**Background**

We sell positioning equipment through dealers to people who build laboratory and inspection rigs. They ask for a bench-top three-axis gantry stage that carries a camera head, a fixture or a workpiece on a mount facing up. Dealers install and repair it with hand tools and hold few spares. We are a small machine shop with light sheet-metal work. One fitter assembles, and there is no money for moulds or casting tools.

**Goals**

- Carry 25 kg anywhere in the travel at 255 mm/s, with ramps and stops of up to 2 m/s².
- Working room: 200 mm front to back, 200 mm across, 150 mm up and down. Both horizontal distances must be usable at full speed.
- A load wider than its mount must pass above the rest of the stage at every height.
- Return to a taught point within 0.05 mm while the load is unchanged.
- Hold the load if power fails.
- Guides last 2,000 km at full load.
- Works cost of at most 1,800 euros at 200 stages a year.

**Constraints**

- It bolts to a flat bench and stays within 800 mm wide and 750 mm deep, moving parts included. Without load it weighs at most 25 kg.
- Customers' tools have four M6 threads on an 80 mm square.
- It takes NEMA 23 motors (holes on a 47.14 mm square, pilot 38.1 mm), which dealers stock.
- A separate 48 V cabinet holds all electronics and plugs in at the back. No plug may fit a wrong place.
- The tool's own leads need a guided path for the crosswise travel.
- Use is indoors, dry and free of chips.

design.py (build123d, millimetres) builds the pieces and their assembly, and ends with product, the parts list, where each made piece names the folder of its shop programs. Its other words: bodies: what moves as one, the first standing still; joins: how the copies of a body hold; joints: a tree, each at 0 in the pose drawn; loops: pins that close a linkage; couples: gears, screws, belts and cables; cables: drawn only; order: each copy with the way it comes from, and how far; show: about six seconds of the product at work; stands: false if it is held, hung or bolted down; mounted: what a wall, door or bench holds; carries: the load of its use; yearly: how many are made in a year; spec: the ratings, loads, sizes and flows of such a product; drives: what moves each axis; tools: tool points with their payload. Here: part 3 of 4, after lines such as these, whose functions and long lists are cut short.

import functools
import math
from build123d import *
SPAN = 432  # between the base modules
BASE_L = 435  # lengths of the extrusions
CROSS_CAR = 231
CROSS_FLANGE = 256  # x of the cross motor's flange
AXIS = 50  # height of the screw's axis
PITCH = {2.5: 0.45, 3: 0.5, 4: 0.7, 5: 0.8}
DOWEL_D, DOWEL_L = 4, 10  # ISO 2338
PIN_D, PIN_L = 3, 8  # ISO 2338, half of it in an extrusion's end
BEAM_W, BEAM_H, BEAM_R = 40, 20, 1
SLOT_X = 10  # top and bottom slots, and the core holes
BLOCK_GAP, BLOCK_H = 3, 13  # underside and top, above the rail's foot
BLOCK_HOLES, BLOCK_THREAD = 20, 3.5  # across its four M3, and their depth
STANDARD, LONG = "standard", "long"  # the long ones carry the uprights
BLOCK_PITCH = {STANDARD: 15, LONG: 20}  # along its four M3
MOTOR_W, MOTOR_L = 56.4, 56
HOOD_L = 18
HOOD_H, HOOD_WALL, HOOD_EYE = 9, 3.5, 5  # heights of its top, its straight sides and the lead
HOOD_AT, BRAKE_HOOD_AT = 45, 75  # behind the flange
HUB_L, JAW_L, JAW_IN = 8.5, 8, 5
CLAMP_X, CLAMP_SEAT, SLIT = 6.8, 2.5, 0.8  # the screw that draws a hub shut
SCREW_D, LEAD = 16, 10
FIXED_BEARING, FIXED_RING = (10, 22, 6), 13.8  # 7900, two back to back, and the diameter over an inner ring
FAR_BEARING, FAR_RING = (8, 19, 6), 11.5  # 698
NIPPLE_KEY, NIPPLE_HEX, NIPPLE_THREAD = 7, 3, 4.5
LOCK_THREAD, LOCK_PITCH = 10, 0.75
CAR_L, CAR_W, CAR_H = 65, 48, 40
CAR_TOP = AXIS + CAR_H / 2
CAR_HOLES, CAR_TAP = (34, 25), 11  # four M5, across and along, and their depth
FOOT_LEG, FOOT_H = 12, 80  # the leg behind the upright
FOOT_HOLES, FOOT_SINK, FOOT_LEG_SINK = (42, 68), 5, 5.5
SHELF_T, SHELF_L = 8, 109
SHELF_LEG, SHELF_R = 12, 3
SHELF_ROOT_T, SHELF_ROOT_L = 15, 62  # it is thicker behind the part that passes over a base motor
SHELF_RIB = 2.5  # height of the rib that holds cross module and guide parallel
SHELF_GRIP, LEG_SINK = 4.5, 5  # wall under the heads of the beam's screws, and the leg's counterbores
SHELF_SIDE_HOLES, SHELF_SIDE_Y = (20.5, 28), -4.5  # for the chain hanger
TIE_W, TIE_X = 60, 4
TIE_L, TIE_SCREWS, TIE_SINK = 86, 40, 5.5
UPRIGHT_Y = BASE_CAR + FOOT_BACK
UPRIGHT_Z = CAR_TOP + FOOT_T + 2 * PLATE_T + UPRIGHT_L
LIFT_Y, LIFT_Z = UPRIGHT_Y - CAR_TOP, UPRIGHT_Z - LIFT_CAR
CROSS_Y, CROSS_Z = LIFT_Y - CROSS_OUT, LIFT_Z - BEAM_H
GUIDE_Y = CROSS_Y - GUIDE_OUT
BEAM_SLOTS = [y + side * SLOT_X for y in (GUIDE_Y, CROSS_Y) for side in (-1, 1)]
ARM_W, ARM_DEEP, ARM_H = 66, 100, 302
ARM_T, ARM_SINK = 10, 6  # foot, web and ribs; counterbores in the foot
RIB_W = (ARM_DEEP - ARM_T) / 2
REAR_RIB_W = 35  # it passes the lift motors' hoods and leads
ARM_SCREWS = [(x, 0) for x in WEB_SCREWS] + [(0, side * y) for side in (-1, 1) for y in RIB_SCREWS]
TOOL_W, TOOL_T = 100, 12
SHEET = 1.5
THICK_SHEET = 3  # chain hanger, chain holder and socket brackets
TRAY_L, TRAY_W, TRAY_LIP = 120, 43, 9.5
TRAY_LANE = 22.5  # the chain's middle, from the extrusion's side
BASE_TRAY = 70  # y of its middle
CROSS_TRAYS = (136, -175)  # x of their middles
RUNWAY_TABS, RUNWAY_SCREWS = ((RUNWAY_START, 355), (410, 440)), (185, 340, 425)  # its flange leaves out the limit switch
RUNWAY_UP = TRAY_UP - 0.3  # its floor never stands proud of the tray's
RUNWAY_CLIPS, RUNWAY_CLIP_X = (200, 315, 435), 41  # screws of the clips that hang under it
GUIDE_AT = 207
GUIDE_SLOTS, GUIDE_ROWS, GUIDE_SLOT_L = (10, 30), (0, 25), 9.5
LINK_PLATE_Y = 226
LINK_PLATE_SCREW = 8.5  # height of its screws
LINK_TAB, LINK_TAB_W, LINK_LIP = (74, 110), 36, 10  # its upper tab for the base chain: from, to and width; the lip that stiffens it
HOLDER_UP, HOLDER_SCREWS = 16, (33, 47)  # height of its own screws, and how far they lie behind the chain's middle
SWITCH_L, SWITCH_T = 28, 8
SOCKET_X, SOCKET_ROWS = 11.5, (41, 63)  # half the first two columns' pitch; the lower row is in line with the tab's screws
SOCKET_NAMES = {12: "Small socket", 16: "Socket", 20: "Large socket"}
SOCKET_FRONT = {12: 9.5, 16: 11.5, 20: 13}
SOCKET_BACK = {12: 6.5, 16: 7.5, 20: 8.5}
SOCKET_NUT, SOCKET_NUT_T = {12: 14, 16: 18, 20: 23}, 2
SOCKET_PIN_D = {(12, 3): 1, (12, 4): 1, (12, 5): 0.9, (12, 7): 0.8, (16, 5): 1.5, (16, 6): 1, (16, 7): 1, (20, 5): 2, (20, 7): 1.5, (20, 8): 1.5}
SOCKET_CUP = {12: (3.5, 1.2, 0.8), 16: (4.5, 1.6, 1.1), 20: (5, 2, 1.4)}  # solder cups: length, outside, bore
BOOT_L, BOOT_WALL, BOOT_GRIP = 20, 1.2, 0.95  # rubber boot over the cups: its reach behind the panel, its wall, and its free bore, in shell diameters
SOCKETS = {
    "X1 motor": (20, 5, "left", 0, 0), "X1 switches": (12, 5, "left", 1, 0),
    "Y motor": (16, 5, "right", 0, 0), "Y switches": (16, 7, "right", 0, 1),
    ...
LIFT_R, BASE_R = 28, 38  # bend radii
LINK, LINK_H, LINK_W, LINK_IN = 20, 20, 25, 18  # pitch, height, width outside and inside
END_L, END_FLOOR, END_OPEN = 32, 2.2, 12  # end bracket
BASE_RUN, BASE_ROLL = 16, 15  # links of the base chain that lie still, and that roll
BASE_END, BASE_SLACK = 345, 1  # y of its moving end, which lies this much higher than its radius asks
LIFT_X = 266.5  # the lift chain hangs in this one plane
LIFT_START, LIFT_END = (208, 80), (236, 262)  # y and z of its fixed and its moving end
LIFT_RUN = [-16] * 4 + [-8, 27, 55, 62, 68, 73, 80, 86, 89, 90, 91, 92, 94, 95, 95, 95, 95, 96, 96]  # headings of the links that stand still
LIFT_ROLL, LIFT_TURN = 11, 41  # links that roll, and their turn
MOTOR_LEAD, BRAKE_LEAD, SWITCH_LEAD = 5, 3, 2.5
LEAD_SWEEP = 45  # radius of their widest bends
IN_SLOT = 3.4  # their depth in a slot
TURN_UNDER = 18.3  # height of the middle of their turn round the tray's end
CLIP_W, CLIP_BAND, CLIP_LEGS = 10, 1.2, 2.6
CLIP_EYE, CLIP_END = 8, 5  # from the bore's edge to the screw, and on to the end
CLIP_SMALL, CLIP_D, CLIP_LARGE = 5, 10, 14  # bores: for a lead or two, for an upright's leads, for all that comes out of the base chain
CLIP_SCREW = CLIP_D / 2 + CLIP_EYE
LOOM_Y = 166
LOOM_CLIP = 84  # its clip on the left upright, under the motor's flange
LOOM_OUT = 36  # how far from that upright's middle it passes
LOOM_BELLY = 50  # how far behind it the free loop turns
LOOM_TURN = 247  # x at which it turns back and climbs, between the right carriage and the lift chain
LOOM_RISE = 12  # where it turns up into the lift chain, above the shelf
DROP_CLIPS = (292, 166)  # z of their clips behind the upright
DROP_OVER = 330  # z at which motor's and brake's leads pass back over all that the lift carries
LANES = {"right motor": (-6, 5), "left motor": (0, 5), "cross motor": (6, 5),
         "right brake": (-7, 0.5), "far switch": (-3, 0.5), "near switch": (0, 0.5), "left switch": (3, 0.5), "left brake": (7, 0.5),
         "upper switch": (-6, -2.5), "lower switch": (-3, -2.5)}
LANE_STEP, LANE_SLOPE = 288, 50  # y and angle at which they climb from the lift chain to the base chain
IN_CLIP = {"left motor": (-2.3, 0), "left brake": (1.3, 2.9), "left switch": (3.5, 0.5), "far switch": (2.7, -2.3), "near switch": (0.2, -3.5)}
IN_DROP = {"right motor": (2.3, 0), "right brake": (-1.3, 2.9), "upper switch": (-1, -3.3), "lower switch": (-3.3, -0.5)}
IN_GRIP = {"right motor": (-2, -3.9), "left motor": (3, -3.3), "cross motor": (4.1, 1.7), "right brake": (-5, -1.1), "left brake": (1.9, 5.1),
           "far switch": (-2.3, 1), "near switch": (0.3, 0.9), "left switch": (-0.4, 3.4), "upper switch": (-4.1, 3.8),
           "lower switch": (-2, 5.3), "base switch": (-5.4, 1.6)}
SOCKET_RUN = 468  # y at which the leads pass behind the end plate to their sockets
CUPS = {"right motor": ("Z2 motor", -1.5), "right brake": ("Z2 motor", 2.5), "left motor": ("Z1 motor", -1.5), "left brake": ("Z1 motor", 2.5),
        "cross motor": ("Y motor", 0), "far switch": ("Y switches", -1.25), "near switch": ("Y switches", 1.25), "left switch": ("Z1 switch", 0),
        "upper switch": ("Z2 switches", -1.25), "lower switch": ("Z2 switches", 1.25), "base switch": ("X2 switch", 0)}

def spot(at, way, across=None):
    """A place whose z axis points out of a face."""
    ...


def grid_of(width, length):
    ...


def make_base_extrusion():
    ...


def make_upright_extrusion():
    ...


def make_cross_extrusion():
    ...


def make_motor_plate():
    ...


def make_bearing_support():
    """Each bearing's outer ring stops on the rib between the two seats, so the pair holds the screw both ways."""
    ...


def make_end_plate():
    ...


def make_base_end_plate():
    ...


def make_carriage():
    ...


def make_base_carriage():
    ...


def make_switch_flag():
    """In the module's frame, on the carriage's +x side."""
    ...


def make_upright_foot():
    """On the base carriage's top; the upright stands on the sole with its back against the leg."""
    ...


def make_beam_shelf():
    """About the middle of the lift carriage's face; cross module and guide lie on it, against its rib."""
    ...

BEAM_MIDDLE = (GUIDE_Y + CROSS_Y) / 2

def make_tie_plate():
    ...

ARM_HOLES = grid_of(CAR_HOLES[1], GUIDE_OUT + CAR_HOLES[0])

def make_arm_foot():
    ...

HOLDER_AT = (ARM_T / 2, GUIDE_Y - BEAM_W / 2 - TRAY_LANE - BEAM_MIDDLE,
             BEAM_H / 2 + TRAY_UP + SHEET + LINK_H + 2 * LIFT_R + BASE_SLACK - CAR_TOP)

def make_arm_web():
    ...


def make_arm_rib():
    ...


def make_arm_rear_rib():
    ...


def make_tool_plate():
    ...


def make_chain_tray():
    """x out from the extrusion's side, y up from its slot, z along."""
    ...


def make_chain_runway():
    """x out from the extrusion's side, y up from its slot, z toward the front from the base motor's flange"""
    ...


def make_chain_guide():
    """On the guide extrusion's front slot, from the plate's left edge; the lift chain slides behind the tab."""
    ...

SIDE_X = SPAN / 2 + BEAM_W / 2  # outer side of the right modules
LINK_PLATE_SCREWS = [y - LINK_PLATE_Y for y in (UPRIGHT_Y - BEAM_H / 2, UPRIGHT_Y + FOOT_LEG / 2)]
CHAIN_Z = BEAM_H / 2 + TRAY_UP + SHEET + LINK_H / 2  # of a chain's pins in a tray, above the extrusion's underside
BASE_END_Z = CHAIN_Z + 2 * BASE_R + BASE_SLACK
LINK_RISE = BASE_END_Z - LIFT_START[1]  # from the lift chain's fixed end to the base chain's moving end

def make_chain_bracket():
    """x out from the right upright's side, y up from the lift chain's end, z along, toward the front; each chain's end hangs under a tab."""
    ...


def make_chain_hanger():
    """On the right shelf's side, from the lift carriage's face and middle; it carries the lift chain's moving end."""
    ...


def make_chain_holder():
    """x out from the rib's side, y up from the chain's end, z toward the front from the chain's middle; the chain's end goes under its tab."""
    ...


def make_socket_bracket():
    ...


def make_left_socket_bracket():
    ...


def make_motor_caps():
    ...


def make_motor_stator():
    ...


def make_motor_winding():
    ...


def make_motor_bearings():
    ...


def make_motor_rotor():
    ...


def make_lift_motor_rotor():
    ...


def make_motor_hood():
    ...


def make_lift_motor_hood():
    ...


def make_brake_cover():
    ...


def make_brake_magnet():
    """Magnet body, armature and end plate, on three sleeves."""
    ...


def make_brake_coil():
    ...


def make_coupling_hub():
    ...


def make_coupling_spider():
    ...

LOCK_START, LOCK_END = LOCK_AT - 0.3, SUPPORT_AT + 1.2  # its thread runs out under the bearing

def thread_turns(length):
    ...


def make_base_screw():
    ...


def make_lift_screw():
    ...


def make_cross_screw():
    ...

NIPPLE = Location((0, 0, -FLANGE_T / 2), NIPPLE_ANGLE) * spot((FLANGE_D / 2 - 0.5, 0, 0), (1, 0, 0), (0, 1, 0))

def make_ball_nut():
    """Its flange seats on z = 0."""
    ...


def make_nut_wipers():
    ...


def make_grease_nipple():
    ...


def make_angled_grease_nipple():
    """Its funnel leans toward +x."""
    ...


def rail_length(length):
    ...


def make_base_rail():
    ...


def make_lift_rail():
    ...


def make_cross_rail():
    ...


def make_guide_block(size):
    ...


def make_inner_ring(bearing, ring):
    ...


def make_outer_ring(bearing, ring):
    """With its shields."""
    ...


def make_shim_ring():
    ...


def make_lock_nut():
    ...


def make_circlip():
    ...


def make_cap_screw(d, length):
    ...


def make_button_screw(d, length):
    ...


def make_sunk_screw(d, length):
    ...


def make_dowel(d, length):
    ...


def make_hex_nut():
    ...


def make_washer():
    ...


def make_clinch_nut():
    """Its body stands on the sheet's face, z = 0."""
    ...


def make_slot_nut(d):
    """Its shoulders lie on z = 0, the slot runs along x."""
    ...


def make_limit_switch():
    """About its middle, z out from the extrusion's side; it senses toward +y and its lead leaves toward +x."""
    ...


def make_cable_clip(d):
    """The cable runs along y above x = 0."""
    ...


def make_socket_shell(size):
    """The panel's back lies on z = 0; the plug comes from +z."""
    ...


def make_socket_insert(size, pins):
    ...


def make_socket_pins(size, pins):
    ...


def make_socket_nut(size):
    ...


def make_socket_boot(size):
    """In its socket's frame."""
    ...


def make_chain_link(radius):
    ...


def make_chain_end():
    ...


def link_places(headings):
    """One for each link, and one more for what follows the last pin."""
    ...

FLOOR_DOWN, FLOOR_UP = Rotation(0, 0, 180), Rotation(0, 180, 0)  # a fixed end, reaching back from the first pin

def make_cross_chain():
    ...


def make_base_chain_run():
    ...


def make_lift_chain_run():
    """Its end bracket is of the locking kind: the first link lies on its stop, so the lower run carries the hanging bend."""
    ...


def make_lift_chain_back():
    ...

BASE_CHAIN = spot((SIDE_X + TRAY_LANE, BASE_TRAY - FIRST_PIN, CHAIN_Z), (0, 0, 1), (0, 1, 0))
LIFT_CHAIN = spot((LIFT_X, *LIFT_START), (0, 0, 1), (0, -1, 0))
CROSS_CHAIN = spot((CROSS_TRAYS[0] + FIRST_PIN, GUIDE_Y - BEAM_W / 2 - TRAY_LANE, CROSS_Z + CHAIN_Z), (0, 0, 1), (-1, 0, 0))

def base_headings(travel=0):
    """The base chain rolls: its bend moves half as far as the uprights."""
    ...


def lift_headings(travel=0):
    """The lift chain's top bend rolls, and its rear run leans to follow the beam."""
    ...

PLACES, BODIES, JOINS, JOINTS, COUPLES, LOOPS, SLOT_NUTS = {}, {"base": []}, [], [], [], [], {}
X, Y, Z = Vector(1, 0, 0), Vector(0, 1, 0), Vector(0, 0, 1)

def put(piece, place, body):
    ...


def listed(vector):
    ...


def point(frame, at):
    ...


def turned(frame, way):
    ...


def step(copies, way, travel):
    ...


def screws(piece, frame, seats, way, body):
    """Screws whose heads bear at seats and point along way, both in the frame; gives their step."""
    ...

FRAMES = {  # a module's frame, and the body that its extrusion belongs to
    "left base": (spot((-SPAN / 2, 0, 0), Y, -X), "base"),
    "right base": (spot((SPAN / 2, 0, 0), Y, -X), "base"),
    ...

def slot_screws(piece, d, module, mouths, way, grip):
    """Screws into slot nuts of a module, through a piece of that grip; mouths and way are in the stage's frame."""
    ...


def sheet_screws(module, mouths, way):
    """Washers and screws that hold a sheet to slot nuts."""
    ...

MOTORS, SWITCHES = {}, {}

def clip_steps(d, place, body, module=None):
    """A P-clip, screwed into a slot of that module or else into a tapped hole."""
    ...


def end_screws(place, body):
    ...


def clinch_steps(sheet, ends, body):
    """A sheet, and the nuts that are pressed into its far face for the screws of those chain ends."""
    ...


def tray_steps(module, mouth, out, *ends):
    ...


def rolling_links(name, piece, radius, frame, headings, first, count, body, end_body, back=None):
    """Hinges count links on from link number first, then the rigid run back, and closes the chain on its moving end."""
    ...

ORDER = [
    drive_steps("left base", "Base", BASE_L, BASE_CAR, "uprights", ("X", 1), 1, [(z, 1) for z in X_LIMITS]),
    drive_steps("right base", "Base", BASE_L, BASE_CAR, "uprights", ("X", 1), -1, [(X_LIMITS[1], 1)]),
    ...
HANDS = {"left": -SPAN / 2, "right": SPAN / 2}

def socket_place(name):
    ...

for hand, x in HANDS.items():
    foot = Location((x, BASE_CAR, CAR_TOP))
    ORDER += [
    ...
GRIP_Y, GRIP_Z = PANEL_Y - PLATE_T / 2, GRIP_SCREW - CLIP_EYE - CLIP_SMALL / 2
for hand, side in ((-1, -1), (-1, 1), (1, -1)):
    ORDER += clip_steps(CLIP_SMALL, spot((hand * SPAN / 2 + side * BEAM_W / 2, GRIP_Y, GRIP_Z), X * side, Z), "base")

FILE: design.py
# Arm
ARM = Location((CROSS_FLANGE - CROSS_CAR, BEAM_MIDDLE, CROSS_Z + CAR_TOP))
TOOL_FACE = point(ARM, (0, 0, ARM_T + ARM_H + TOOL_T))
ORDER += [{"group": "arm", "steps": [
    {"put": [put("Arm foot", ARM, "arm")]},
    step(put("Arm web", ARM * Location((0, 0, ARM_T)), "arm"), Z, 20),
    step([put(piece, ARM * Location((0, side * (ARM_T + width) / 2, ARM_T), side * 90), "arm")
          for piece, side, width in (("Arm rib", -1, RIB_W), ("Arm rear rib", 1, REAR_RIB_W))], Z, ARM_H + 20),
    screws("Sunk screw M5x20", ARM, [(x, y, 0) for x, y in ARM_SCREWS], -Z, "arm"),
]}]


def shelf_screws(module, slots):
    return slot_screws("Cap screw M5x10", 5, module, [(x, y, CROSS_Z) for x in HANDS.values() for y in slots], -Z, SHELF_GRIP)


# The portal is built aside, where a straight driver reaches the screws under its beam, and is then stood on the feet
TIE = Location((TIE_X, BEAM_MIDDLE, CROSS_Z - SHELF_T))
PORTAL = [{"put": ["@cross"]}]
for hand, x in HANDS.items():
    shelf = Location((x, LIFT_Y, LIFT_Z))
    ORDER += [{"group": f"{hand} side", "steps": [
        {"put": [f"@{hand} upright"]},
        step(put("Beam shelf", shelf, "beam"), -Y, 20),
        screws("Cap screw M5x16", shelf, [(u, LEG_SINK - SHELF_LEG, v) for u, v in grid_of(*CAR_HOLES)], -Y, "beam"),
    ]}]
    PORTAL += [{"put": [f"@{hand} side"], "path": [listed(-Z * 2 * SHELF_RIB), listed(Y * 150)]}]
PORTAL += [
    shelf_screws("cross", BEAM_SLOTS[2:]),
    step("@guide", -Y, 100),
    step("@arm", Z, 40),
    screws("Cap screw M5x12", ARM, [(x, y, ARM_T - ARM_SINK) for x, y in ARM_HOLES], Z, "arm"),
    shelf_screws("guide", BEAM_SLOTS[:2]),  # each end is tightened with the arm run up to it, which lays the guide true to the cross module
    step(put("Tie plate", TIE, "beam"), -Z, 20),
    *[slot_screws("Cap screw M5x8", 5, module, [(TIE_X + x, y, CROSS_Z) for x in (-TIE_SCREWS / 2, TIE_SCREWS / 2)], -Z, SHELF_T - TIE_SINK)
      for module, y in (("guide", BEAM_SLOTS[0]), ("cross", BEAM_SLOTS[3]))],
]
for x, under, way in ((-SPAN / 2, SHELF_ROOT_T, Y), (TIE_X, SHELF_T, -Y), (SPAN / 2, SHELF_ROOT_T, Y)):  # clips for the loom from the left upright
    PORTAL += clip_steps(CLIP_D, spot((x, LOOM_Y, CROSS_Z - under), -Z, way), "beam")
ORDER += [
    {"group": "portal", "steps": PORTAL},
    step("@portal", Z, 100),
    *[slot_screws("Cap screw M5x12", 5, f"{hand} upright", [(x + u, UPRIGHT_Y, CAR_TOP + z) for u in (-SLOT_X, SLOT_X) for z in FOOT_HOLES], Y,
                  FOOT_LEG - FOOT_LEG_SINK) for hand, x in HANDS.items()],
    step(put("Tool plate", ARM * Location((0, 0, ARM_T + ARM_H)), "arm"), Z, 20),
    screws("Sunk screw M5x25", Location(TOOL_FACE), [(x, y, 0) for x, y in ARM_SCREWS], Z, "arm"),
]

# Trays, chains and their brackets
GUIDE_FRONT = GUIDE_Y - BEAM_W / 2
GUIDE_PLATE = Location((GUIDE_AT, GUIDE_FRONT, CROSS_Z + BEAM_H / 2))
LINK_PLATE = spot((SIDE_X, LINK_PLATE_Y, LIFT_START[1] + LINK_H / 2), -Y, X)
HANGER = Location((SPAN / 2 + CAR_W / 2, LIFT_Y, LIFT_Z))
HOLDER = ARM * spot(HOLDER_AT, -Y, X)
BASE_CHAIN_END = spot((SIDE_X + TRAY_LANE, BASE_END, BASE_END_Z), -Z, -Y)
LIFT_CHAIN_END = spot((LIFT_X, *LIFT_END), Y, -Z)
LINK_PLATE_SEATS = [point(LINK_PLATE, (0, LINK_PLATE_SCREW, -z)) for z in LINK_PLATE_SCREWS]
RUNWAY_UNDER = BEAM_H / 2 + RUNWAY_UP
HUNG_CLIPS = [spot((SIDE_X + RUNWAY_CLIP_X - CLIP_EYE - CLIP_LARGE / 2, y, RUNWAY_UNDER), -Z, X) for y in RUNWAY_CLIPS]
HUNG_SCREWS = [Vector(SIDE_X + RUNWAY_CLIP_X, y, RUNWAY_UNDER) for y in RUNWAY_CLIPS]
ORDER += [
    *tray_steps("right base", (SIDE_X, BASE_TRAY, BEAM_H / 2), X, BASE_CHAIN * FLOOR_DOWN),
    {"group": "runway", "steps": [
        {"put": [put("Chain runway", spot((SIDE_X, 0, BEAM_H / 2), -Y, X), "base")]},
        step([put(f"Cable clip {CLIP_LARGE}", place, "base") for place in HUNG_CLIPS], -Z, 20),
        screws("Button screw M4x8", Location(), [at + Z * SHEET for at in HUNG_SCREWS], Z, "base"),
        step([put("Nut M4", spot(at - Z * CLIP_LEGS, -Z), "base") for at in HUNG_SCREWS], -Z, 20),
    ]},
    step("@runway", X, 20),
    *sheet_screws("right base", [(SIDE_X, y, BEAM_H / 2) for y in RUNWAY_SCREWS], X),
]
for x, ends in zip(CROSS_TRAYS, ([CROSS_CHAIN * FLOOR_DOWN], [])):
    ORDER += tray_steps("guide", (x, GUIDE_FRONT, CROSS_Z + BEAM_H / 2), -Y, *ends)
ORDER += [
    step(put("Base chain run", BASE_CHAIN, "base"), Z, 20),
    end_screws(BASE_CHAIN * FLOOR_DOWN, "base"),
    step(put("Cross chain", CROSS_CHAIN, "beam"), Z, 20),
    end_screws(CROSS_CHAIN * FLOOR_DOWN, "beam"),
    step(put("Chain holder", HOLDER, "arm"), X, 20),
    screws("Button screw M4x8", HOLDER, [(THICK_SHEET, HOLDER_UP, -back) for back in HOLDER_SCREWS], X, "arm"),
    step(put("Chain hanger", HANGER, "beam"), X, 80),
    screws("Button screw M3x8", HANGER, [(THICK_SHEET, SHELF_SIDE_Y, z) for z in SHELF_SIDE_HOLES], X, "beam"),
    step(put("Chain end", LIFT_CHAIN_END, "beam"), Y, 30),
    end_screws(LIFT_CHAIN_END, "beam"),
    {"group": "chain ends", "steps": [
        *clinch_steps(put("Chain bracket", LINK_PLATE, "uprights"), [BASE_CHAIN_END, LIFT_CHAIN * FLOOR_UP], "uprights"),
        step(put("Chain end", BASE_CHAIN_END, "uprights"), -Z, 30),
        end_screws(BASE_CHAIN_END, "uprights"),
        step(put("Lift chain run", LIFT_CHAIN, "uprights"), X, 60),
        end_screws(LIFT_CHAIN * FLOOR_UP, "uprights"),
    ]},
    step("@chain ends", X, 90),
    *sheet_screws("right upright", LINK_PLATE_SEATS[:1], X),
    screws("Button screw M4x8", Location(), [LINK_PLATE_SEATS[1] + X * SHEET], X, "uprights"),
    step(put("Chain guide", GUIDE_PLATE, "beam"), -Y, 40),
    *sheet_screws("guide", [point(GUIDE_PLATE, (x + side * 2, 0, 0)) for x, side in zip(GUIDE_SLOTS, (-1, 1))], -Y),
    # The links come snapped together, and are opened for the leads; they are listed one by one
    *rolling_links("base chain", "Base chain link", BASE_R, BASE_CHAIN, base_headings(), BASE_RUN, BASE_ROLL, "base", "uprights"),
    *rolling_links("lift chain", "Chain link", LIFT_R, LIFT_CHAIN, lift_headings(), len(LIFT_RUN), LIFT_ROLL, "uprights", "beam", "Lift chain back"),
]

# Clips behind the uprights
UPRIGHT_CLIP = spot((-SPAN / 2 + SLOT_X - CLIP_SCREW, UPRIGHT_Y, UPRIGHT_Z - LOOM_CLIP), Y, X)

RIGHT_CLIPS = [spot((SPAN / 2 + SLOT_X + CLIP_SCREW, UPRIGHT_Y, z), Y, -X) for z in DROP_CLIPS]
for place, module in ((UPRIGHT_CLIP, "left upright"), *((place, "right upright") for place in RIGHT_CLIPS)):
    ORDER += clip_steps(CLIP_D, place, "uprights", module)

# ---------------------------------------------------------------- leads
# Supply, from the user's cabinet through ten GX sockets behind the base modules; the stage has no board of its own:
#   48 V, 10 A supply, through the safety relay of the stop button, to five fused chopper drivers:
#     X1, X2 and Y of 2.8 A a phase (sockets: 5 A a pin or more); Z1 and Z2 of 4.2 A rms, 5.9 A peak, with stall detection (sockets: 7 A a pin)
#   24 V, 2 A fused supply to the eight limit switches (15 mA each) and to the brake circuit (two coils of 0.25 A, each with a varistor)
#   left base motor: driver X1, GX20 with 5 pins; its two switches: inputs X1 home and X limit, GX12 with 5 pins (one 0 V pin for both)
#   right base motor: driver X2, GX16 with 6 pins; its switch: input X2 home, GX12 with 3 pins
#   cross motor: driver Y, GX16 with 5 pins; its two switches: inputs Y home and Y limit, GX16 with 7 pins
#   left lift motor and its brake: driver Z1 and brake output, GX20 with 7 pins; its switch: input Z1 home, GX12 with 4 pins
#   right lift motor and its brake: driver Z2 and brake output, GX20 with 8 pins; its two switches: inputs Z2 home and Z limit, GX12 with 7 pins
#   motor leads 4 x 0.5 mm2, with the screen on a pin of its own; brake leads 2 x 0.25 mm2; switch leads 3 x 0.14 mm2; each core has its own cup
# Brakes: their 24 V passes, in series, the safety relay, the ready contacts of both drivers Z1 and Z2, and the controller's brake output.
#   That output closes 0.3 s after both motors have their current, and opens 0.1 s before the controller takes it away.
#   A stall, a driver's alarm, a blown fuse or the loss of 48 V opens a ready contact, so both brakes close; a pulled plug cuts that motor's brake with it.
#   An alarm of any driver also stops the other driver of its pair, so that the gantry is not racked.
# Stop button, and in series with it the door switch of the rig's guard: the controller brakes all axes at RAMP, and 0.2 s later the safety relay cuts the 48 V and the brakes' 24 V.
# Limit switches: one that trips brakes its axis at RAMP to 10 mm/s; the controller counts the last SLOW_ZONE of the stroke from that edge.
# All leads are continuous-flex cable for a radius of 5 diameters; in both chains those of the motors bend on R33, 6.6 diameters
# Each lead is drawn whole up to the pins, without its cores
# The cross chain is left empty, with its far end free, for the leads of the user's tool
# Past their first curl the leads are laid in slots, clips and chains
# The lift motors' leads don't hang loose, but turn back above the beam's highest place


def rounded(body, *corners):
    """Points along a line of corners, each rounded as widely as its neighbours allow."""
    points = [Vector(corner) for corner in corners]
    ways = [(b - a).normalized() for a, b in zip(points, points[1:])]
    tans = [0, *(math.tan(math.radians(a.get_angle(b)) / 2) for a, b in zip(ways, ways[1:])), 0]
    room = [(b - a).length / max(s + t, 1e-6) for a, b, s, t in zip(points, points[1:], tans, tans[1:])]
    marks = [(points[0], ways[0])]
    for corner, before, after, tan, *radii in zip(points[1:], ways, ways[1:], tans[1:], room, room[1:]):
        radius = min(*radii, LEAD_SWEEP)
        middle = corner + (after - before) * radius * tan / (2 + 2 / math.hypot(1, tan))
        marks += [(corner - before * radius * tan, before), (middle, (before + after).normalized()), (corner + after * radius * tan, after)]
    marks.append((points[-1], ways[-1]))
    return [[body, listed(at), listed(way)] for k, (at, way) in enumerate(marks) if k == len(marks) - 1 or (marks[k + 1][0] - at).length > 1]


def lane(name, frame, headings, first, count, body, across, inward):
    """Through a chain's links, from its moving end to its fixed end."""
    places = [frame * place for place in link_places(headings)[:-1]]
    return [[body if k < first else f"{name} link {min(k, first + count) + 1}", listed(point(place, (LINK / 2, across, inward))),
             listed(turned(place, -X))]
            for k, place in enumerate(places)][::-1]


def outlet(module, hood_at=HOOD_AT):
    """Where a lead starts inside its hood, and a point in line outside it."""
    return [point(FRAMES[module][0], (0, AXIS + MOTOR_W / 2 + HOOD_EYE, HOOD_L / 2 - hood_at + z)) for z in (-4, 14 if hood_at == HOOD_AT else 6)]


def switch_outlet(module, which, straight=10):
    return [point(SWITCHES[module][which], (SWITCH_L / 2 + x, 0, 0)) for x in (-2, straight)]


def into_boot(corners, socket, up):
    """From corners on the base, straight through a socket's boot to its cups."""
    size = SOCKETS[socket][0]
    before, neck, cups = (point(socket_place(socket), (0, up, -z)) for z in (BOOT_L + 10, BOOT_L, SOCKET_BACK[size] + SOCKET_CUP[size][0]))
    return rounded("base", *corners, before, neck) + [["base", listed(cups), listed(Y)]]


def past_end_plate(corners, hand, side, socket, up=0):
    """From corners on the base, straight through the clip on an end plate, and over to its socket."""
    x, z = hand * SPAN / 2 + side * (BEAM_W / 2 + CLIP_BAND + CLIP_SMALL / 2), GRIP_Z + up
    front, back = GRIP_Y - CLIP_W / 2, GRIP_Y + CLIP_W / 2
    return rounded("base", *corners, (x, front - 6, z), (x, front, z)) + into_boot([(x, back, z), (x, back + 9, z)], socket, up)


def base_motor_lead(module, hand, socket, curl):
    """It curls inward over the motor, and runs back in the inner slot."""
    inner = SPAN / 2 - BEAM_W / 2
    way = [*curl, (inner - 5, 58, BEAM_H / 2), (inner + IN_SLOT, 92, BEAM_H / 2), (inner + IN_SLOT, BASE_L - 45, BEAM_H / 2),
           (inner - 4, BASE_L - 20, BEAM_H / 2)]
    return past_end_plate([*outlet(module), *[(hand * x, y, z) for x, y, z in way]], hand, -hand, socket)


def under_runway(name, corners, clips):
    """From corners on the base, through those clips under the runway, and up behind the end plate to its socket."""
    (out, up), (socket, high) = IN_GRIP[name], CUPS[name]
    bores = [point(clip, (out, 0, CLIP_BAND + CLIP_LARGE / 2 - up)) for clip in clips]
    (x, y, z), goal, run = bores[-1], socket_place(socket).position, SOCKET_RUN + out
    inward = [(across, run, goal.Z + high) for across in (SPAN / 2 - SOCKET_X, goal.X) if goal.X < SPAN / 2 - BEAM_W / 2]
    return (rounded("base", *corners, bores[0] - Y * 2 * CLIP_W, bores[0] - Y * CLIP_W / 2) + [["base", listed(at), listed(Y)] for at in bores[1:]]
            + into_boot([(x, y + CLIP_W / 2, z), (x, run, z), (SPAN / 2 + SOCKET_X, run, z), *inward], socket, high))


def base_lane(name, y):
    """A lead's place in line with the base chain's moving end."""
    return SIDE_X + TRAY_LANE + LANES[name][0], y, BASE_END_Z - LANES[name][1]


def base_chain_lead(name, *corners):
    """From corners on the uprights, through the base chain, and back under its tray."""
    across, inward = LANES[name]
    x, high, front = SIDE_X + TRAY_LANE + across, CHAIN_Z + inward, BASE_CHAIN.position.Y - END_L
    low = 2 * TURN_UNDER - high
    back = [(x, front + 10, high), (x, front - high + TURN_UNDER, high), (x, front - high + TURN_UNDER, low), (x, BASE_TRAY + TRAY_L / 2, low)]
    return (rounded("uprights", *corners, base_lane(name, BASE_END - END_OPEN))
            + lane("base chain", BASE_CHAIN, base_headings(), BASE_RUN, BASE_ROLL, "base", -across, inward)
            + under_runway(name, back, HUNG_CLIPS))


def lift_chain_lead(name, *corners):
    """From corners on the beam, up into the lift chain and on through the base chain."""
    (across, inward), slope = LANES[name], math.radians(LANE_SLOPE)
    x, y, z, climb = LIFT_X + across, LIFT_END[0] + inward, LIFT_START[1] - inward, LANE_STEP + inward * math.tan(slope / 2)
    return (rounded("beam", *corners, (x, y, CROSS_Z + LOOM_RISE), (x, y, LIFT_END[1] - END_OPEN))
            + lane("lift chain", LIFT_CHAIN, lift_headings(), len(LIFT_RUN), LIFT_ROLL, "uprights", across, -inward)
            + base_chain_lead(name, (x, LIFT_START[0] + END_OPEN, z), (x, LIFT_START[0] + END_L + 5, z), (base_lane(name, 0)[0], climb, z),
                              base_lane(name, climb + LINK_RISE / math.tan(slope))))


def loom(name, x, under=SHELF_ROOT_T):
    """A lead's place in line with the clips under the shelves, or under a plate of another thickness."""
    return x, LOOM_Y + IN_CLIP[name][0], CROSS_Z - under - CLIP_BAND - CLIP_D / 2 + IN_CLIP[name][1]


def past_tie(name):
    return [loom(name, -130), loom(name, TIE_X - TIE_W, SHELF_T), loom(name, TIE_X + TIE_W, SHELF_T), loom(name, 130)]


def loom_lead(name, *corners):
    """From corners on the beam, through the clip under the right shelf, and up behind the cross motor."""
    x, y, z = loom(name, LOOM_TURN - IN_CLIP[name][0])
    return lift_chain_lead(name, *corners, (x, y, z), (x, y + 26, z), (x + 3, y + 50, z + 25))


def left_upright_lead(name, *corners):
    """Round to the clip behind the upright, then in a free loop, long enough for the whole lift, to the beam."""
    out, up = IN_CLIP[name]
    x, y, z = point(UPRIGHT_CLIP, (out, 0, CLIP_BAND + CLIP_D / 2 + up))
    side, *level = loom(name, out - SPAN / 2 - LOOM_OUT)
    return (rounded("uprights", *corners, (x, y, z + 26), (x, y, z - 28), (x + 16, y + 20, z - 56), (x + 16, y + LOOM_BELLY, z - 68))
            + rounded("beam", (side, y + LOOM_BELLY, level[1]), (side, *level), loom(name, -(SPAN + CLIP_W) / 2))
            + loom_lead(name, loom(name, (CLIP_W - SPAN) / 2), *past_tie(name)))


def drop(name, z):
    """A lead's place in line with the clips behind the right upright."""
    return SPAN / 2 + SLOT_X + CLIP_SCREW + IN_DROP[name][0], UPRIGHT_Y + CLIP_BAND + CLIP_D / 2 + IN_DROP[name][1], z


def right_upright_lead(name, *corners):
    """Down behind the upright, where nothing of the lift passes, out round the foot, and into the base chain."""
    x, y, z = drop(name, DROP_CLIPS[1] - CLIP_W)
    return base_chain_lead(name, *corners, (x, y, z), (x + 8, y, z - 20), (x + 10, y, base_lane(name, 0)[2]), base_lane(name, LINK_PLATE_Y + LINK_TAB[0]))


SLOT_Y, IN_SIDE, BESIDE = UPRIGHT_Y - BEAM_H / 2, SIDE_X - IN_SLOT, SIDE_X + 9
LEADS = {
    MOTOR_LEAD: [
        base_motor_lead("left base", -1, "X1 motor", [(181, -9, 82), (175, 14, 52)]),
        base_motor_lead("right base", 1, "X2 motor", [(180, -11, 87), (173, 16, 60)]),
        left_upright_lead("left motor", *outlet("left upright"), (-220, 167, 368), (-222, 167, 345), (-242, 222, 356), (-243, 276, 356)),
        right_upright_lead("right motor", *outlet("right upright"), (217, 167, DROP_OVER), (BESIDE, 184, DROP_OVER), (BESIDE, 220, DROP_OVER),
                           drop("right motor", DROP_OVER)),
        lift_chain_lead("cross motor", outlet("cross")[0], (270, CROSS_Y, 259), (270, 184, 272),
                        (LIFT_X + LANES["cross motor"][0], 184, CROSS_Z + LOOM_RISE)),
    ],
    BRAKE_LEAD: [
        left_upright_lead("left brake", *outlet("left upright", BRAKE_HOOD_AT), (-221, 160, 425), (-240, 167, 388), (-239, 168, 375),
                          (-238, 168, 361), (-238.5, 225, 362), (-239, 255, 362), (-236, 272, 360)),
        right_upright_lead("right brake", *outlet("right upright", BRAKE_HOOD_AT), (221, 160, 425), (237, 166, 360), (BESIDE, 180, DROP_OVER + 5),
                           (BESIDE, 240, DROP_OVER + 5), drop("right brake", DROP_OVER + 5)),
    ],
    SWITCH_LEAD: [
        past_end_plate([*switch_outlet("left base", 0), (-IN_SIDE, 160, BEAM_H / 2), (-IN_SIDE, 325, BEAM_H / 2), (-SIDE_X - 12, 352, BEAM_H / 2),
                        (-SIDE_X - 12, 410, 14)], -1, -1, "X1 switches", SWITCH_LEAD / 2),
        past_end_plate(switch_outlet("left base", 1), -1, -1, "X1 switches", -SWITCH_LEAD / 2),
        under_runway("base switch", switch_outlet("right base", 0), HUNG_CLIPS[-1:]),
        left_upright_lead("left switch", *switch_outlet("left upright", 0), (-IN_SIDE, SLOT_Y, 175), (-IN_SIDE, SLOT_Y, 300),
                          (-SIDE_X - 5, SLOT_Y, 318), (-SIDE_X - 4, 261, 330)),
        right_upright_lead("upper switch", *switch_outlet("right upright", 0), drop("upper switch", DROP_CLIPS[1] + 35)),
        right_upright_lead("lower switch", switch_outlet("right upright", 1)[0], (SIDE_X + SWITCH_T / 2, SLOT_Y, DROP_CLIPS[1] + 20),
                           drop("lower switch", DROP_CLIPS[1] + 20)),
        loom_lead("near switch", *switch_outlet("cross", 0), loom("near switch", SPAN / 2 - 34)),
        loom_lead("far switch", *switch_outlet("cross", 1), *past_tie("far switch")),
    ],
}
CABLES = [{"d": d, "finish": "black rubber", "through": through} for d, leads in LEADS.items() for through in leads]

# ---------------------------------------------------------------- the show


def chain_angles(name, headings, drawn, first, last):
    return {f"{name} link {k + 1}": round(headings[k] - headings[k - 1] - drawn[k] + drawn[k - 1], 3) for k in range(first + 1, last)}


def show_path(*stations):
    steps, here = [], (0, 0, 0)
    for *there, seconds in stations:
        strides = round(seconds * 6)
        for k in range(1, strides + 1):
            x, y, z = (round(a + (b - a) * k / strides, 2) for a, b in zip(here, there))
            move = {"X": x, "Y": y, "Z": z}
            move |= chain_angles("base chain", base_headings(x), base_headings(), BASE_RUN, BASE_RUN + BASE_ROLL - 1)
            move |= chain_angles("lift chain", lift_headings(z), lift_headings(), len(LIFT_RUN), len(LIFT_RUN) + LIFT_ROLL)
            steps.append({"move": move, "seconds": round(seconds / strides, 3), "steady": True})
        here = there
    return steps


# ---------------------------------------------------------------- what is made and what is bought

def made(name, material, finish):
    return {name: {"folder": name.lower().replace(" ", "_"), "material": material, "finish": finish}}


def bought(name, material, finish, grams, *threads, **more):
    return {"bought": name, "material": material, "finish": finish, "grams": round(grams, 2),
            **({"threads": list(threads)} if threads else {}), **more}


def thread(male, d, pitch, start, end):
    return {"male": male, "d": d, "pitch": pitch, "from": listed(start), "to": listed(end)}


def module_units(kind, length, size=STANDARD):
    """The ball screw and the guide of one length of module."""
    threaded = thread_turns(length) * LEAD
    drive = f"ball screw and nut 16 x 10, thread {threaded} long, 10.8 kN"
    rating, grams = {STANDARD: (2.84, 34), LONG: (3.72, 54)}[size]
    guide = f"profile rail and carriage miniature 12, {size}, {rail_length(length)} long, {rating} kN"
    return {
        f"{kind} screw": bought(drive, STEEL, "polished steel", 1.45 * threaded + 15,
                                thread(True, LOCK_THREAD, LOCK_PITCH, (0, 0, LOCK_START), (0, 0, LOCK_END))),
        f"{kind} ball nut": bought(drive, STEEL, "polished steel", 238, thread(False, 6, 1, point(NIPPLE, (0, 0, 0)), point(NIPPLE, (0, 0, -6)))),
        f"{kind} nut wipers": bought(drive, "acetal (POM)", "black plastic", 3),
        f"{kind} rail": bought(guide, STEEL, "polished steel", 0.65 * rail_length(length)),
        f"{kind} guide block": bought(guide, STEEL, "polished steel", grams,
                                      *[thread(False, 3, PITCH[3], (x, BLOCK_H, z), (x, BLOCK_H - BLOCK_THREAD, z))
                                        for x, z in grid_of(BLOCK_HOLES, BLOCK_PITCH[size])]),
    }


def motor_unit(kind, name, caps, rotor_grams):
    return {
        f"{kind} caps": bought(name, "aluminium A380", caps, 105),
        f"{kind} stator": bought(name, "electrical steel M400-50A", "black paint", 300),
        f"{kind} winding": bought(name, "copper", "copper", 85),
        f"{kind} bearings": bought(name, STEEL, "steel", 24),
        f"{kind} hood": bought(name, "PA6", "black plastic", 4),
        f"{kind} rotor": bought(name, "steel C45", "steel", rotor_grams),
    }


def screw_push(torque):
    """N at a ball nut from N mm on its screw, at 90 %."""
    return round(2 * math.pi * torque * 0.9 / LEAD, -1)


def socket_unit(size, pins):
    rating = {12: "125 V, 5 A" if pins < 5 else "125 V, 3 A", 16: "125 V, 5 A", 20: "250 V, 7 A"}[size]
    name, piece, scale = f"GX aviation connector, {size} mm panel socket, {pins} pins, {rating}", SOCKET_NAMES[size], (size / 16) ** 2.2
    brass = 0.0067 * pins * SOCKET_PIN_D[size, pins] ** 2 * (SOCKET_CUP[size][0] + SOCKET_BACK[size] + SOCKET_FRONT[size])
    return {
        f"{piece} {pins} pin shell": bought(name, "zinc alloy, nickel plated", "nickel", 9.6 * scale,
                                            thread(True, size, 1, (0, 0, 0), (0, 0, SOCKET_FRONT[size]))),
        f"{piece} {pins} pin insert": bought(name, "phenolic", "black plastic", 1.2 * scale),
        f"{piece} {pins} pin contacts": bought(name, "brass, silver plated", "brass", brass),
        f"{piece} nut": bought(f"panel nut M{size} x 1, as it comes with a GX{size} socket", "brass, nickel plated", "nickel", 1.4 * scale,
                               thread(False, size, 1, (0, 0, 0), (0, 0, SOCKET_NUT_T))),
        f"{piece} boot": bought(f"rubber boot for the back of a GX{size} socket", "rubber EPDM", "black rubber", 1.3 * scale),
    }


def drag_chain(radius, what, links, ends=0):
    return bought(f"drag chain 15 x 18, R{radius}, {what}", "PA6-GF30", "#26272a plastic", 3.4 * links + 3.2 * ends)


STEEL, PLATE, BLACK = "bearing steel 100Cr6", "aluminium 6061-T6", "black anodised"
STEPPER_FRAME = "two-phase hybrid stepper, 57 frame, 56 long, hooded lead, D shaft 8"
STEPPER = STEPPER_FRAME + ", 2.8 A, 1.2 N m"
LIFT_WINDING = "low-inductance winding 4.2 A, 0.4 ohm, 1.1 mH"  # it keeps its torque at SPEED
BRAKED_STEPPER = f"{STEPPER_FRAME}, {LIFT_WINDING}, 1.2 N m, with spring-applied brake 1 N m, 24 V"
COUPLING = "jaw coupling 20 x 25, bores 8 and 8, clamp hubs, 5 N m"
ANGULAR_BEARING = "angular contact ball bearing 7900, 10 x 22 x 6, 25 degrees, sealed, for pairing, 2.9 kN"
NIPPLE_SHANK = thread(True, 6, 1, (0, 0, 0), (0, 0, -NIPPLE_THREAD))
HUB_THREAD = thread(False, 2.5, PITCH[2.5], (CLAMP_X, -SLIT / 2, HUB_L / 2), (CLAMP_X, -6.5, HUB_L / 2))
STANDARDS = {"Cap": "ISO4762", "Button": "ISO7380", "Sunk": "ISO10642"}
PEAK_PUSH = screw_push(1200)  # from one motor's holding torque; on X and Y half of it is left at working speed
LIFT_PULL_OUT = 930  # N mm that a lift motor gives at SPEED on 48 V
LIFT_RESERVE = 1.25  # of that torque over its rating
LIFT_PUSH = screw_push(LIFT_PULL_OUT / LIFT_RESERVE)

if __name__ == "__main__":
    assembly = Compound(children=[
        *[place * make_base_extrusion() for place in PLACES["Base extrusion"]],  # Base extrusion
        *[place * make_upright_extrusion() for place in PLACES["Upright extrusion"]],  # Upright extrusion
        *[place * make_cross_extrusion() for place in PLACES["Cross extrusion"]],  # Cross extrusion
        *[place * make_motor_plate() for place in PLACES["Motor plate"]],  # Motor plate
        *[place * make_bearing_support() for place in PLACES["Bearing support"]],  # Bearing support
        *[place * make_end_plate() for place in PLACES["End plate"]],  # End plate
        *[place * make_base_end_plate() for place in PLACES["Base end plate"]],  # Base end plate
        *[place * make_carriage() for place in PLACES["Carriage"]],  # Carriage
        *[place * make_base_carriage() for place in PLACES["Base carriage"]],  # Base carriage
        *[place * make_lock_nut() for place in PLACES["Lock nut"]],  # Lock nut
        *[place * make_switch_flag() for place in PLACES["Switch flag"]],  # Switch flag
        *[place * make_upright_foot() for place in PLACES["Upright foot"]],  # Upright foot
        *[place * make_beam_shelf() for place in PLACES["Beam shelf"]],  # Beam shelf
        *[place * make_tie_plate() for place in PLACES["Tie plate"]],  # Tie plate
        *[place * make_arm_foot() for place in PLACES["Arm foot"]],  # Arm foot
        *[place * make_arm_web() for place in PLACES["Arm web"]],  # Arm web
        *[place * make_arm_rib() for place in PLACES["Arm rib"]],  # Arm rib
        *[place * make_arm_rear_rib() for place in PLACES["Arm rear rib"]],  # Arm rear rib
        *[place * make_tool_plate() for place in PLACES["Tool plate"]],  # Tool plate
        *[place * make_chain_tray() for place in PLACES["Chain tray"]],  # Chain tray
        *[place * make_chain_runway() for place in PLACES["Chain runway"]],  # Chain runway
        *[place * make_chain_guide() for place in PLACES["Chain guide"]],  # Chain guide
        *[place * make_chain_bracket() for place in PLACES["Chain bracket"]],  # Chain bracket
        *[place * make_chain_hanger() for place in PLACES["Chain hanger"]],  # Chain hanger
        *[place * make_chain_holder() for place in PLACES["Chain holder"]],  # Chain holder
        *[place * make_socket_bracket() for place in PLACES["Socket bracket"]],  # Socket bracket
        *[place * make_left_socket_bracket() for place in PLACES["Left socket bracket"]],  # Left socket bracket
        *[place * make_base_rail() for place in PLACES["Base rail"]],  # Base rail
        *[place * make_guide_block(LONG) for place in PLACES["Base guide block"]],  # Base guide block
        *[place * make_base_screw() for place in PLACES["Base screw"]],  # Base screw
        *[place * make_ball_nut() for place in PLACES["Base ball nut"]],  # Base ball nut
        *[place * make_nut_wipers() for place in PLACES["Base nut wipers"]],  # Base nut wipers
        *[place * make_grease_nipple() for place in PLACES["Grease nipple"]],  # Grease nipple
        *[place * make_angled_grease_nipple() for place in PLACES["Angled grease nipple"]],  # Angled grease nipple
        *[place * make_outer_ring(FAR_BEARING, FAR_RING) for place in PLACES["Far bearing outer"]],  # Far bearing outer
        *[place * make_inner_ring(FAR_BEARING, FAR_RING) for place in PLACES["Far bearing inner"]],  # Far bearing inner
        *[place * make_outer_ring(FIXED_BEARING, FIXED_RING) for place in PLACES["Fixed bearing outer"]],  # Fixed bearing outer
        *[place * make_inner_ring(FIXED_BEARING, FIXED_RING) for place in PLACES["Fixed bearing inner"]],  # Fixed bearing inner
        *[place * make_circlip() for place in PLACES["Circlip"]],  # Circlip
        *[place * make_shim_ring() for place in PLACES["Shim ring"]],  # Shim ring
        *[place * make_coupling_hub() for place in PLACES["Coupling motor hub"]],  # Coupling motor hub
        *[place * make_coupling_hub() for place in PLACES["Coupling screw hub"]],  # Coupling screw hub
        *[place * make_motor_caps() for place in PLACES["Motor caps"]],  # Motor caps
        *[place * make_motor_stator() for place in PLACES["Motor stator"]],  # Motor stator
        *[place * make_motor_winding() for place in PLACES["Motor winding"]],  # Motor winding
        *[place * make_motor_bearings() for place in PLACES["Motor bearings"]],  # Motor bearings
        *[place * make_motor_hood() for place in PLACES["Motor hood"]],  # Motor hood
        *[place * make_motor_rotor() for place in PLACES["Motor rotor"]],  # Motor rotor
        *[place * make_coupling_spider() for place in PLACES["Coupling spider"]],  # Coupling spider
        *[place * make_limit_switch() for place in PLACES["Limit switch"]],  # Limit switch
        *[place * make_dowel(DOWEL_D, DOWEL_L) for place in PLACES["Dowel"]],  # Dowel
        *[place * make_dowel(PIN_D, PIN_L) for place in PLACES["Plate dowel"]],  # Plate dowel
        *[place * make_lift_rail() for place in PLACES["Lift rail"]],  # Lift rail
        *[place * make_guide_block(STANDARD) for place in PLACES["Lift guide block"]],  # Lift guide block
        *[place * make_lift_screw() for place in PLACES["Lift screw"]],  # Lift screw
        *[place * make_ball_nut() for place in PLACES["Lift ball nut"]],  # Lift ball nut
        *[place * make_nut_wipers() for place in PLACES["Lift nut wipers"]],  # Lift nut wipers
        *[place * make_motor_caps() for place in PLACES["Lift motor caps"]],  # Lift motor caps
        *[place * make_motor_stator() for place in PLACES["Lift motor stator"]],  # Lift motor stator
        *[place * make_motor_winding() for place in PLACES["Lift motor winding"]],  # Lift motor winding
        *[place * make_motor_bearings() for place in PLACES["Lift motor bearings"]],  # Lift motor bearings
        *[place * make_lift_motor_hood() for place in PLACES["Lift motor hood"]],  # Lift motor hood
        *[place * make_brake_magnet() for place in PLACES["Brake magnet"]],  # Brake magnet
        *[place * make_brake_coil() for place in PLACES["Brake coil"]],  # Brake coil
        *[place * make_brake_cover() for place in PLACES["Brake cover"]],  # Brake cover
        *[place * make_lift_motor_rotor() for place in PLACES["Lift motor rotor"]],  # Lift motor rotor
        *[place * make_cross_rail() for place in PLACES["Cross rail"]],  # Cross rail
        *[place * make_guide_block(STANDARD) for place in PLACES["Cross guide block"]],  # Cross guide block
        *[place * make_cross_screw() for place in PLACES["Cross screw"]],  # Cross screw
        *[place * make_ball_nut() for place in PLACES["Cross ball nut"]],  # Cross ball nut
        *[place * make_nut_wipers() for place in PLACES["Cross nut wipers"]],  # Cross nut wipers
        *[place * make_socket_shell(12) for place in PLACES["Small socket 3 pin shell"]],  # Small socket 3 pin shell
        *[place * make_socket_insert(12, 3) for place in PLACES["Small socket 3 pin insert"]],  # Small socket 3 pin insert
        *[place * make_socket_pins(12, 3) for place in PLACES["Small socket 3 pin contacts"]],  # Small socket 3 pin contacts
        *[place * make_socket_shell(12) for place in PLACES["Small socket 4 pin shell"]],  # Small socket 4 pin shell
        *[place * make_socket_insert(12, 4) for place in PLACES["Small socket 4 pin insert"]],  # Small socket 4 pin insert
        *[place * make_socket_pins(12, 4) for place in PLACES["Small socket 4 pin contacts"]],  # Small socket 4 pin contacts
        *[place * make_socket_shell(12) for place in PLACES["Small socket 5 pin shell"]],  # Small socket 5 pin shell
        *[place * make_socket_insert(12, 5) for place in PLACES["Small socket 5 pin insert"]],  # Small socket 5 pin insert
        *[place * make_socket_pins(12, 5) for place in PLACES["Small socket 5 pin contacts"]],  # Small socket 5 pin contacts
        *[place * make_socket_shell(12) for place in PLACES["Small socket 7 pin shell"]],  # Small socket 7 pin shell
        *[place * make_socket_insert(12, 7) for place in PLACES["Small socket 7 pin insert"]],  # Small socket 7 pin insert
        *[place * make_socket_pins(12, 7) for place in PLACES["Small socket 7 pin contacts"]],  # Small socket 7 pin contacts
        *[place * make_socket_nut(12) for place in PLACES["Small socket nut"]],  # Small socket nut
        *[place * make_socket_boot(12) for place in PLACES["Small socket boot"]],  # Small socket boot
        *[place * make_socket_shell(16) for place in PLACES["Socket 5 pin shell"]],  # Socket 5 pin shell
        *[place * make_socket_insert(16, 5) for place in PLACES["Socket 5 pin insert"]],  # Socket 5 pin insert
        *[place * make_socket_pins(16, 5) for place in PLACES["Socket 5 pin contacts"]],  # Socket 5 pin contacts
        *[place * make_socket_shell(16) for place in PLACES["Socket 6 pin shell"]],  # Socket 6 pin shell
        *[place * make_socket_insert(16, 6) for place in PLACES["Socket 6 pin insert"]],  # Socket 6 pin insert
        *[place * make_socket_pins(16, 6) for place in PLACES["Socket 6 pin contacts"]],  # Socket 6 pin contacts
        *[place * make_socket_shell(16) for place in PLACES["Socket 7 pin shell"]],  # Socket 7 pin shell
        *[place * make_socket_insert(16, 7) for place in PLACES["Socket 7 pin insert"]],  # Socket 7 pin insert
        *[place * make_socket_pins(16, 7) for place in PLACES["Socket 7 pin contacts"]],  # Socket 7 pin contacts
        *[place * make_socket_nut(16) for place in PLACES["Socket nut"]],  # Socket nut
        *[place * make_socket_boot(16) for place in PLACES["Socket boot"]],  # Socket boot
        *[place * make_socket_shell(20) for place in PLACES["Large socket 5 pin shell"]],  # Large socket 5 pin shell
        *[place * make_socket_insert(20, 5) for place in PLACES["Large socket 5 pin insert"]],  # Large socket 5 pin insert
        *[place * make_socket_pins(20, 5) for place in PLACES["Large socket 5 pin contacts"]],  # Large socket 5 pin contacts
        *[place * make_socket_shell(20) for place in PLACES["Large socket 7 pin shell"]],  # Large socket 7 pin shell
        *[place * make_socket_insert(20, 7) for place in PLACES["Large socket 7 pin insert"]],  # Large socket 7 pin insert
        *[place * make_socket_pins(20, 7) for place in PLACES["Large socket 7 pin contacts"]],  # Large socket 7 pin contacts
        *[place * make_socket_shell(20) for place in PLACES["Large socket 8 pin shell"]],  # Large socket 8 pin shell
        *[place * make_socket_insert(20, 8) for place in PLACES["Large socket 8 pin insert"]],  # Large socket 8 pin insert
        *[place * make_socket_pins(20, 8) for place in PLACES["Large socket 8 pin contacts"]],  # Large socket 8 pin contacts
        *[place * make_socket_nut(20) for place in PLACES["Large socket nut"]],  # Large socket nut
        *[place * make_socket_boot(20) for place in PLACES["Large socket boot"]],  # Large socket boot
        *[place * make_base_chain_run() for place in PLACES["Base chain run"]],  # Base chain run
        *[place * make_cross_chain() for place in PLACES["Cross chain"]],  # Cross chain
        *[place * make_chain_end() for place in PLACES["Chain end"]],  # Chain end
        *[place * make_lift_chain_run() for place in PLACES["Lift chain run"]],  # Lift chain run
        *[place * make_chain_link(LIFT_R) for place in PLACES["Chain link"]],  # Chain link
        *[place * make_chain_link(BASE_R) for place in PLACES["Base chain link"]],  # Base chain link
        *[place * make_lift_chain_back() for place in PLACES["Lift chain back"]],  # Lift chain back
        *[place * make_cable_clip(CLIP_SMALL) for place in PLACES["Cable clip 5"]],  # Cable clip 5
        *[place * make_cable_clip(CLIP_D) for place in PLACES["Cable clip 10"]],  # Cable clip 10
        *[place * make_cable_clip(CLIP_LARGE) for place in PLACES["Cable clip 14"]],  # Cable clip 14
        *[place * make_washer() for place in PLACES["Washer M4"]],  # Washer M4
        *[place * make_hex_nut() for place in PLACES["Nut M4"]],  # Nut M4

        *[place * make_clinch_nut() for place in PLACES["Clinch nut M3"]],  # Clinch nut M3
        *[place * make_button_screw(3, 6) for place in PLACES["Button screw M3x6"]],  # Button screw M3x6
        *[place * make_button_screw(3, 8) for place in PLACES["Button screw M3x8"]],  # Button screw M3x8
        *[place * make_button_screw(4, 12) for place in PLACES["Button screw M4x12"]],  # Button screw M4x12
        *[place * make_button_screw(4, 6) for place in PLACES["Button screw M4x6"]],  # Button screw M4x6
        *[place * make_button_screw(4, 8) for place in PLACES["Button screw M4x8"]],  # Button screw M4x8
        *[place * make_cap_screw(2.5, 8) for place in PLACES["Cap screw M2.5x8"]],  # Cap screw M2.5x8
        *[place * make_cap_screw(3, 8) for place in PLACES["Cap screw M3x8"]],  # Cap screw M3x8
        *[place * make_cap_screw(4, 12) for place in PLACES["Cap screw M4x12"]],  # Cap screw M4x12
        *[place * make_cap_screw(4, 8) for place in PLACES["Cap screw M4x8"]],  # Cap screw M4x8
        *[place * make_cap_screw(5, 10) for place in PLACES["Cap screw M5x10"]],  # Cap screw M5x10
        *[place * make_cap_screw(5, 12) for place in PLACES["Cap screw M5x12"]],  # Cap screw M5x12
        *[place * make_cap_screw(5, 16) for place in PLACES["Cap screw M5x16"]],  # Cap screw M5x16
        *[place * make_cap_screw(5, 8) for place in PLACES["Cap screw M5x8"]],  # Cap screw M5x8
        *[place * make_slot_nut(4) for place in PLACES["Slot nut M4"]],  # Slot nut M4
        *[place * make_slot_nut(5) for place in PLACES["Slot nut M5"]],  # Slot nut M5
        *[place * make_sunk_screw(3, 6) for place in PLACES["Sunk screw M3x6"]],  # Sunk screw M3x6
        *[place * make_sunk_screw(5, 20) for place in PLACES["Sunk screw M5x20"]],  # Sunk screw M5x20
        *[place * make_sunk_screw(5, 25) for place in PLACES["Sunk screw M5x25"]],  # Sunk screw M5x25
    ])

product = {
    "name": "Three-axis XYZ gantry stage",
    "yearly": 200,
    "pieces": {
        **made("Base extrusion", "aluminium 6063-T6", "anodised aluminium"),
        **made("Upright extrusion", "aluminium 6063-T6", "anodised aluminium"),
        **made("Cross extrusion", "aluminium 6063-T6", "anodised aluminium"),
        **made("Motor plate", PLATE, BLACK),
        **made("Bearing support", PLATE, BLACK),
        **made("End plate", PLATE, BLACK),
        **made("Base end plate", PLATE, BLACK),
        **made("Carriage", PLATE, BLACK),
        **made("Base carriage", PLATE, BLACK),
        **made("Switch flag", "steel DC01", "black paint"),
        **made("Upright foot", PLATE, BLACK),
        **made("Beam shelf", PLATE, BLACK),
        **made("Tie plate", PLATE, BLACK),
        **made("Arm foot", PLATE, BLACK),
        **made("Arm web", PLATE, BLACK),
        **made("Arm rib", PLATE, BLACK),
        **made("Arm rear rib", PLATE, BLACK),
        **made("Tool plate", PLATE, BLACK),
        **made("Chain tray", "steel DC01", "black paint"),
        **made("Chain runway", "steel DC01", "black paint"),
        **made("Chain guide", "stainless steel 304", "stainless steel"),
        **made("Chain bracket", "stainless steel 304", "stainless steel"),
        **made("Chain hanger", "mild steel S235", "black paint"),
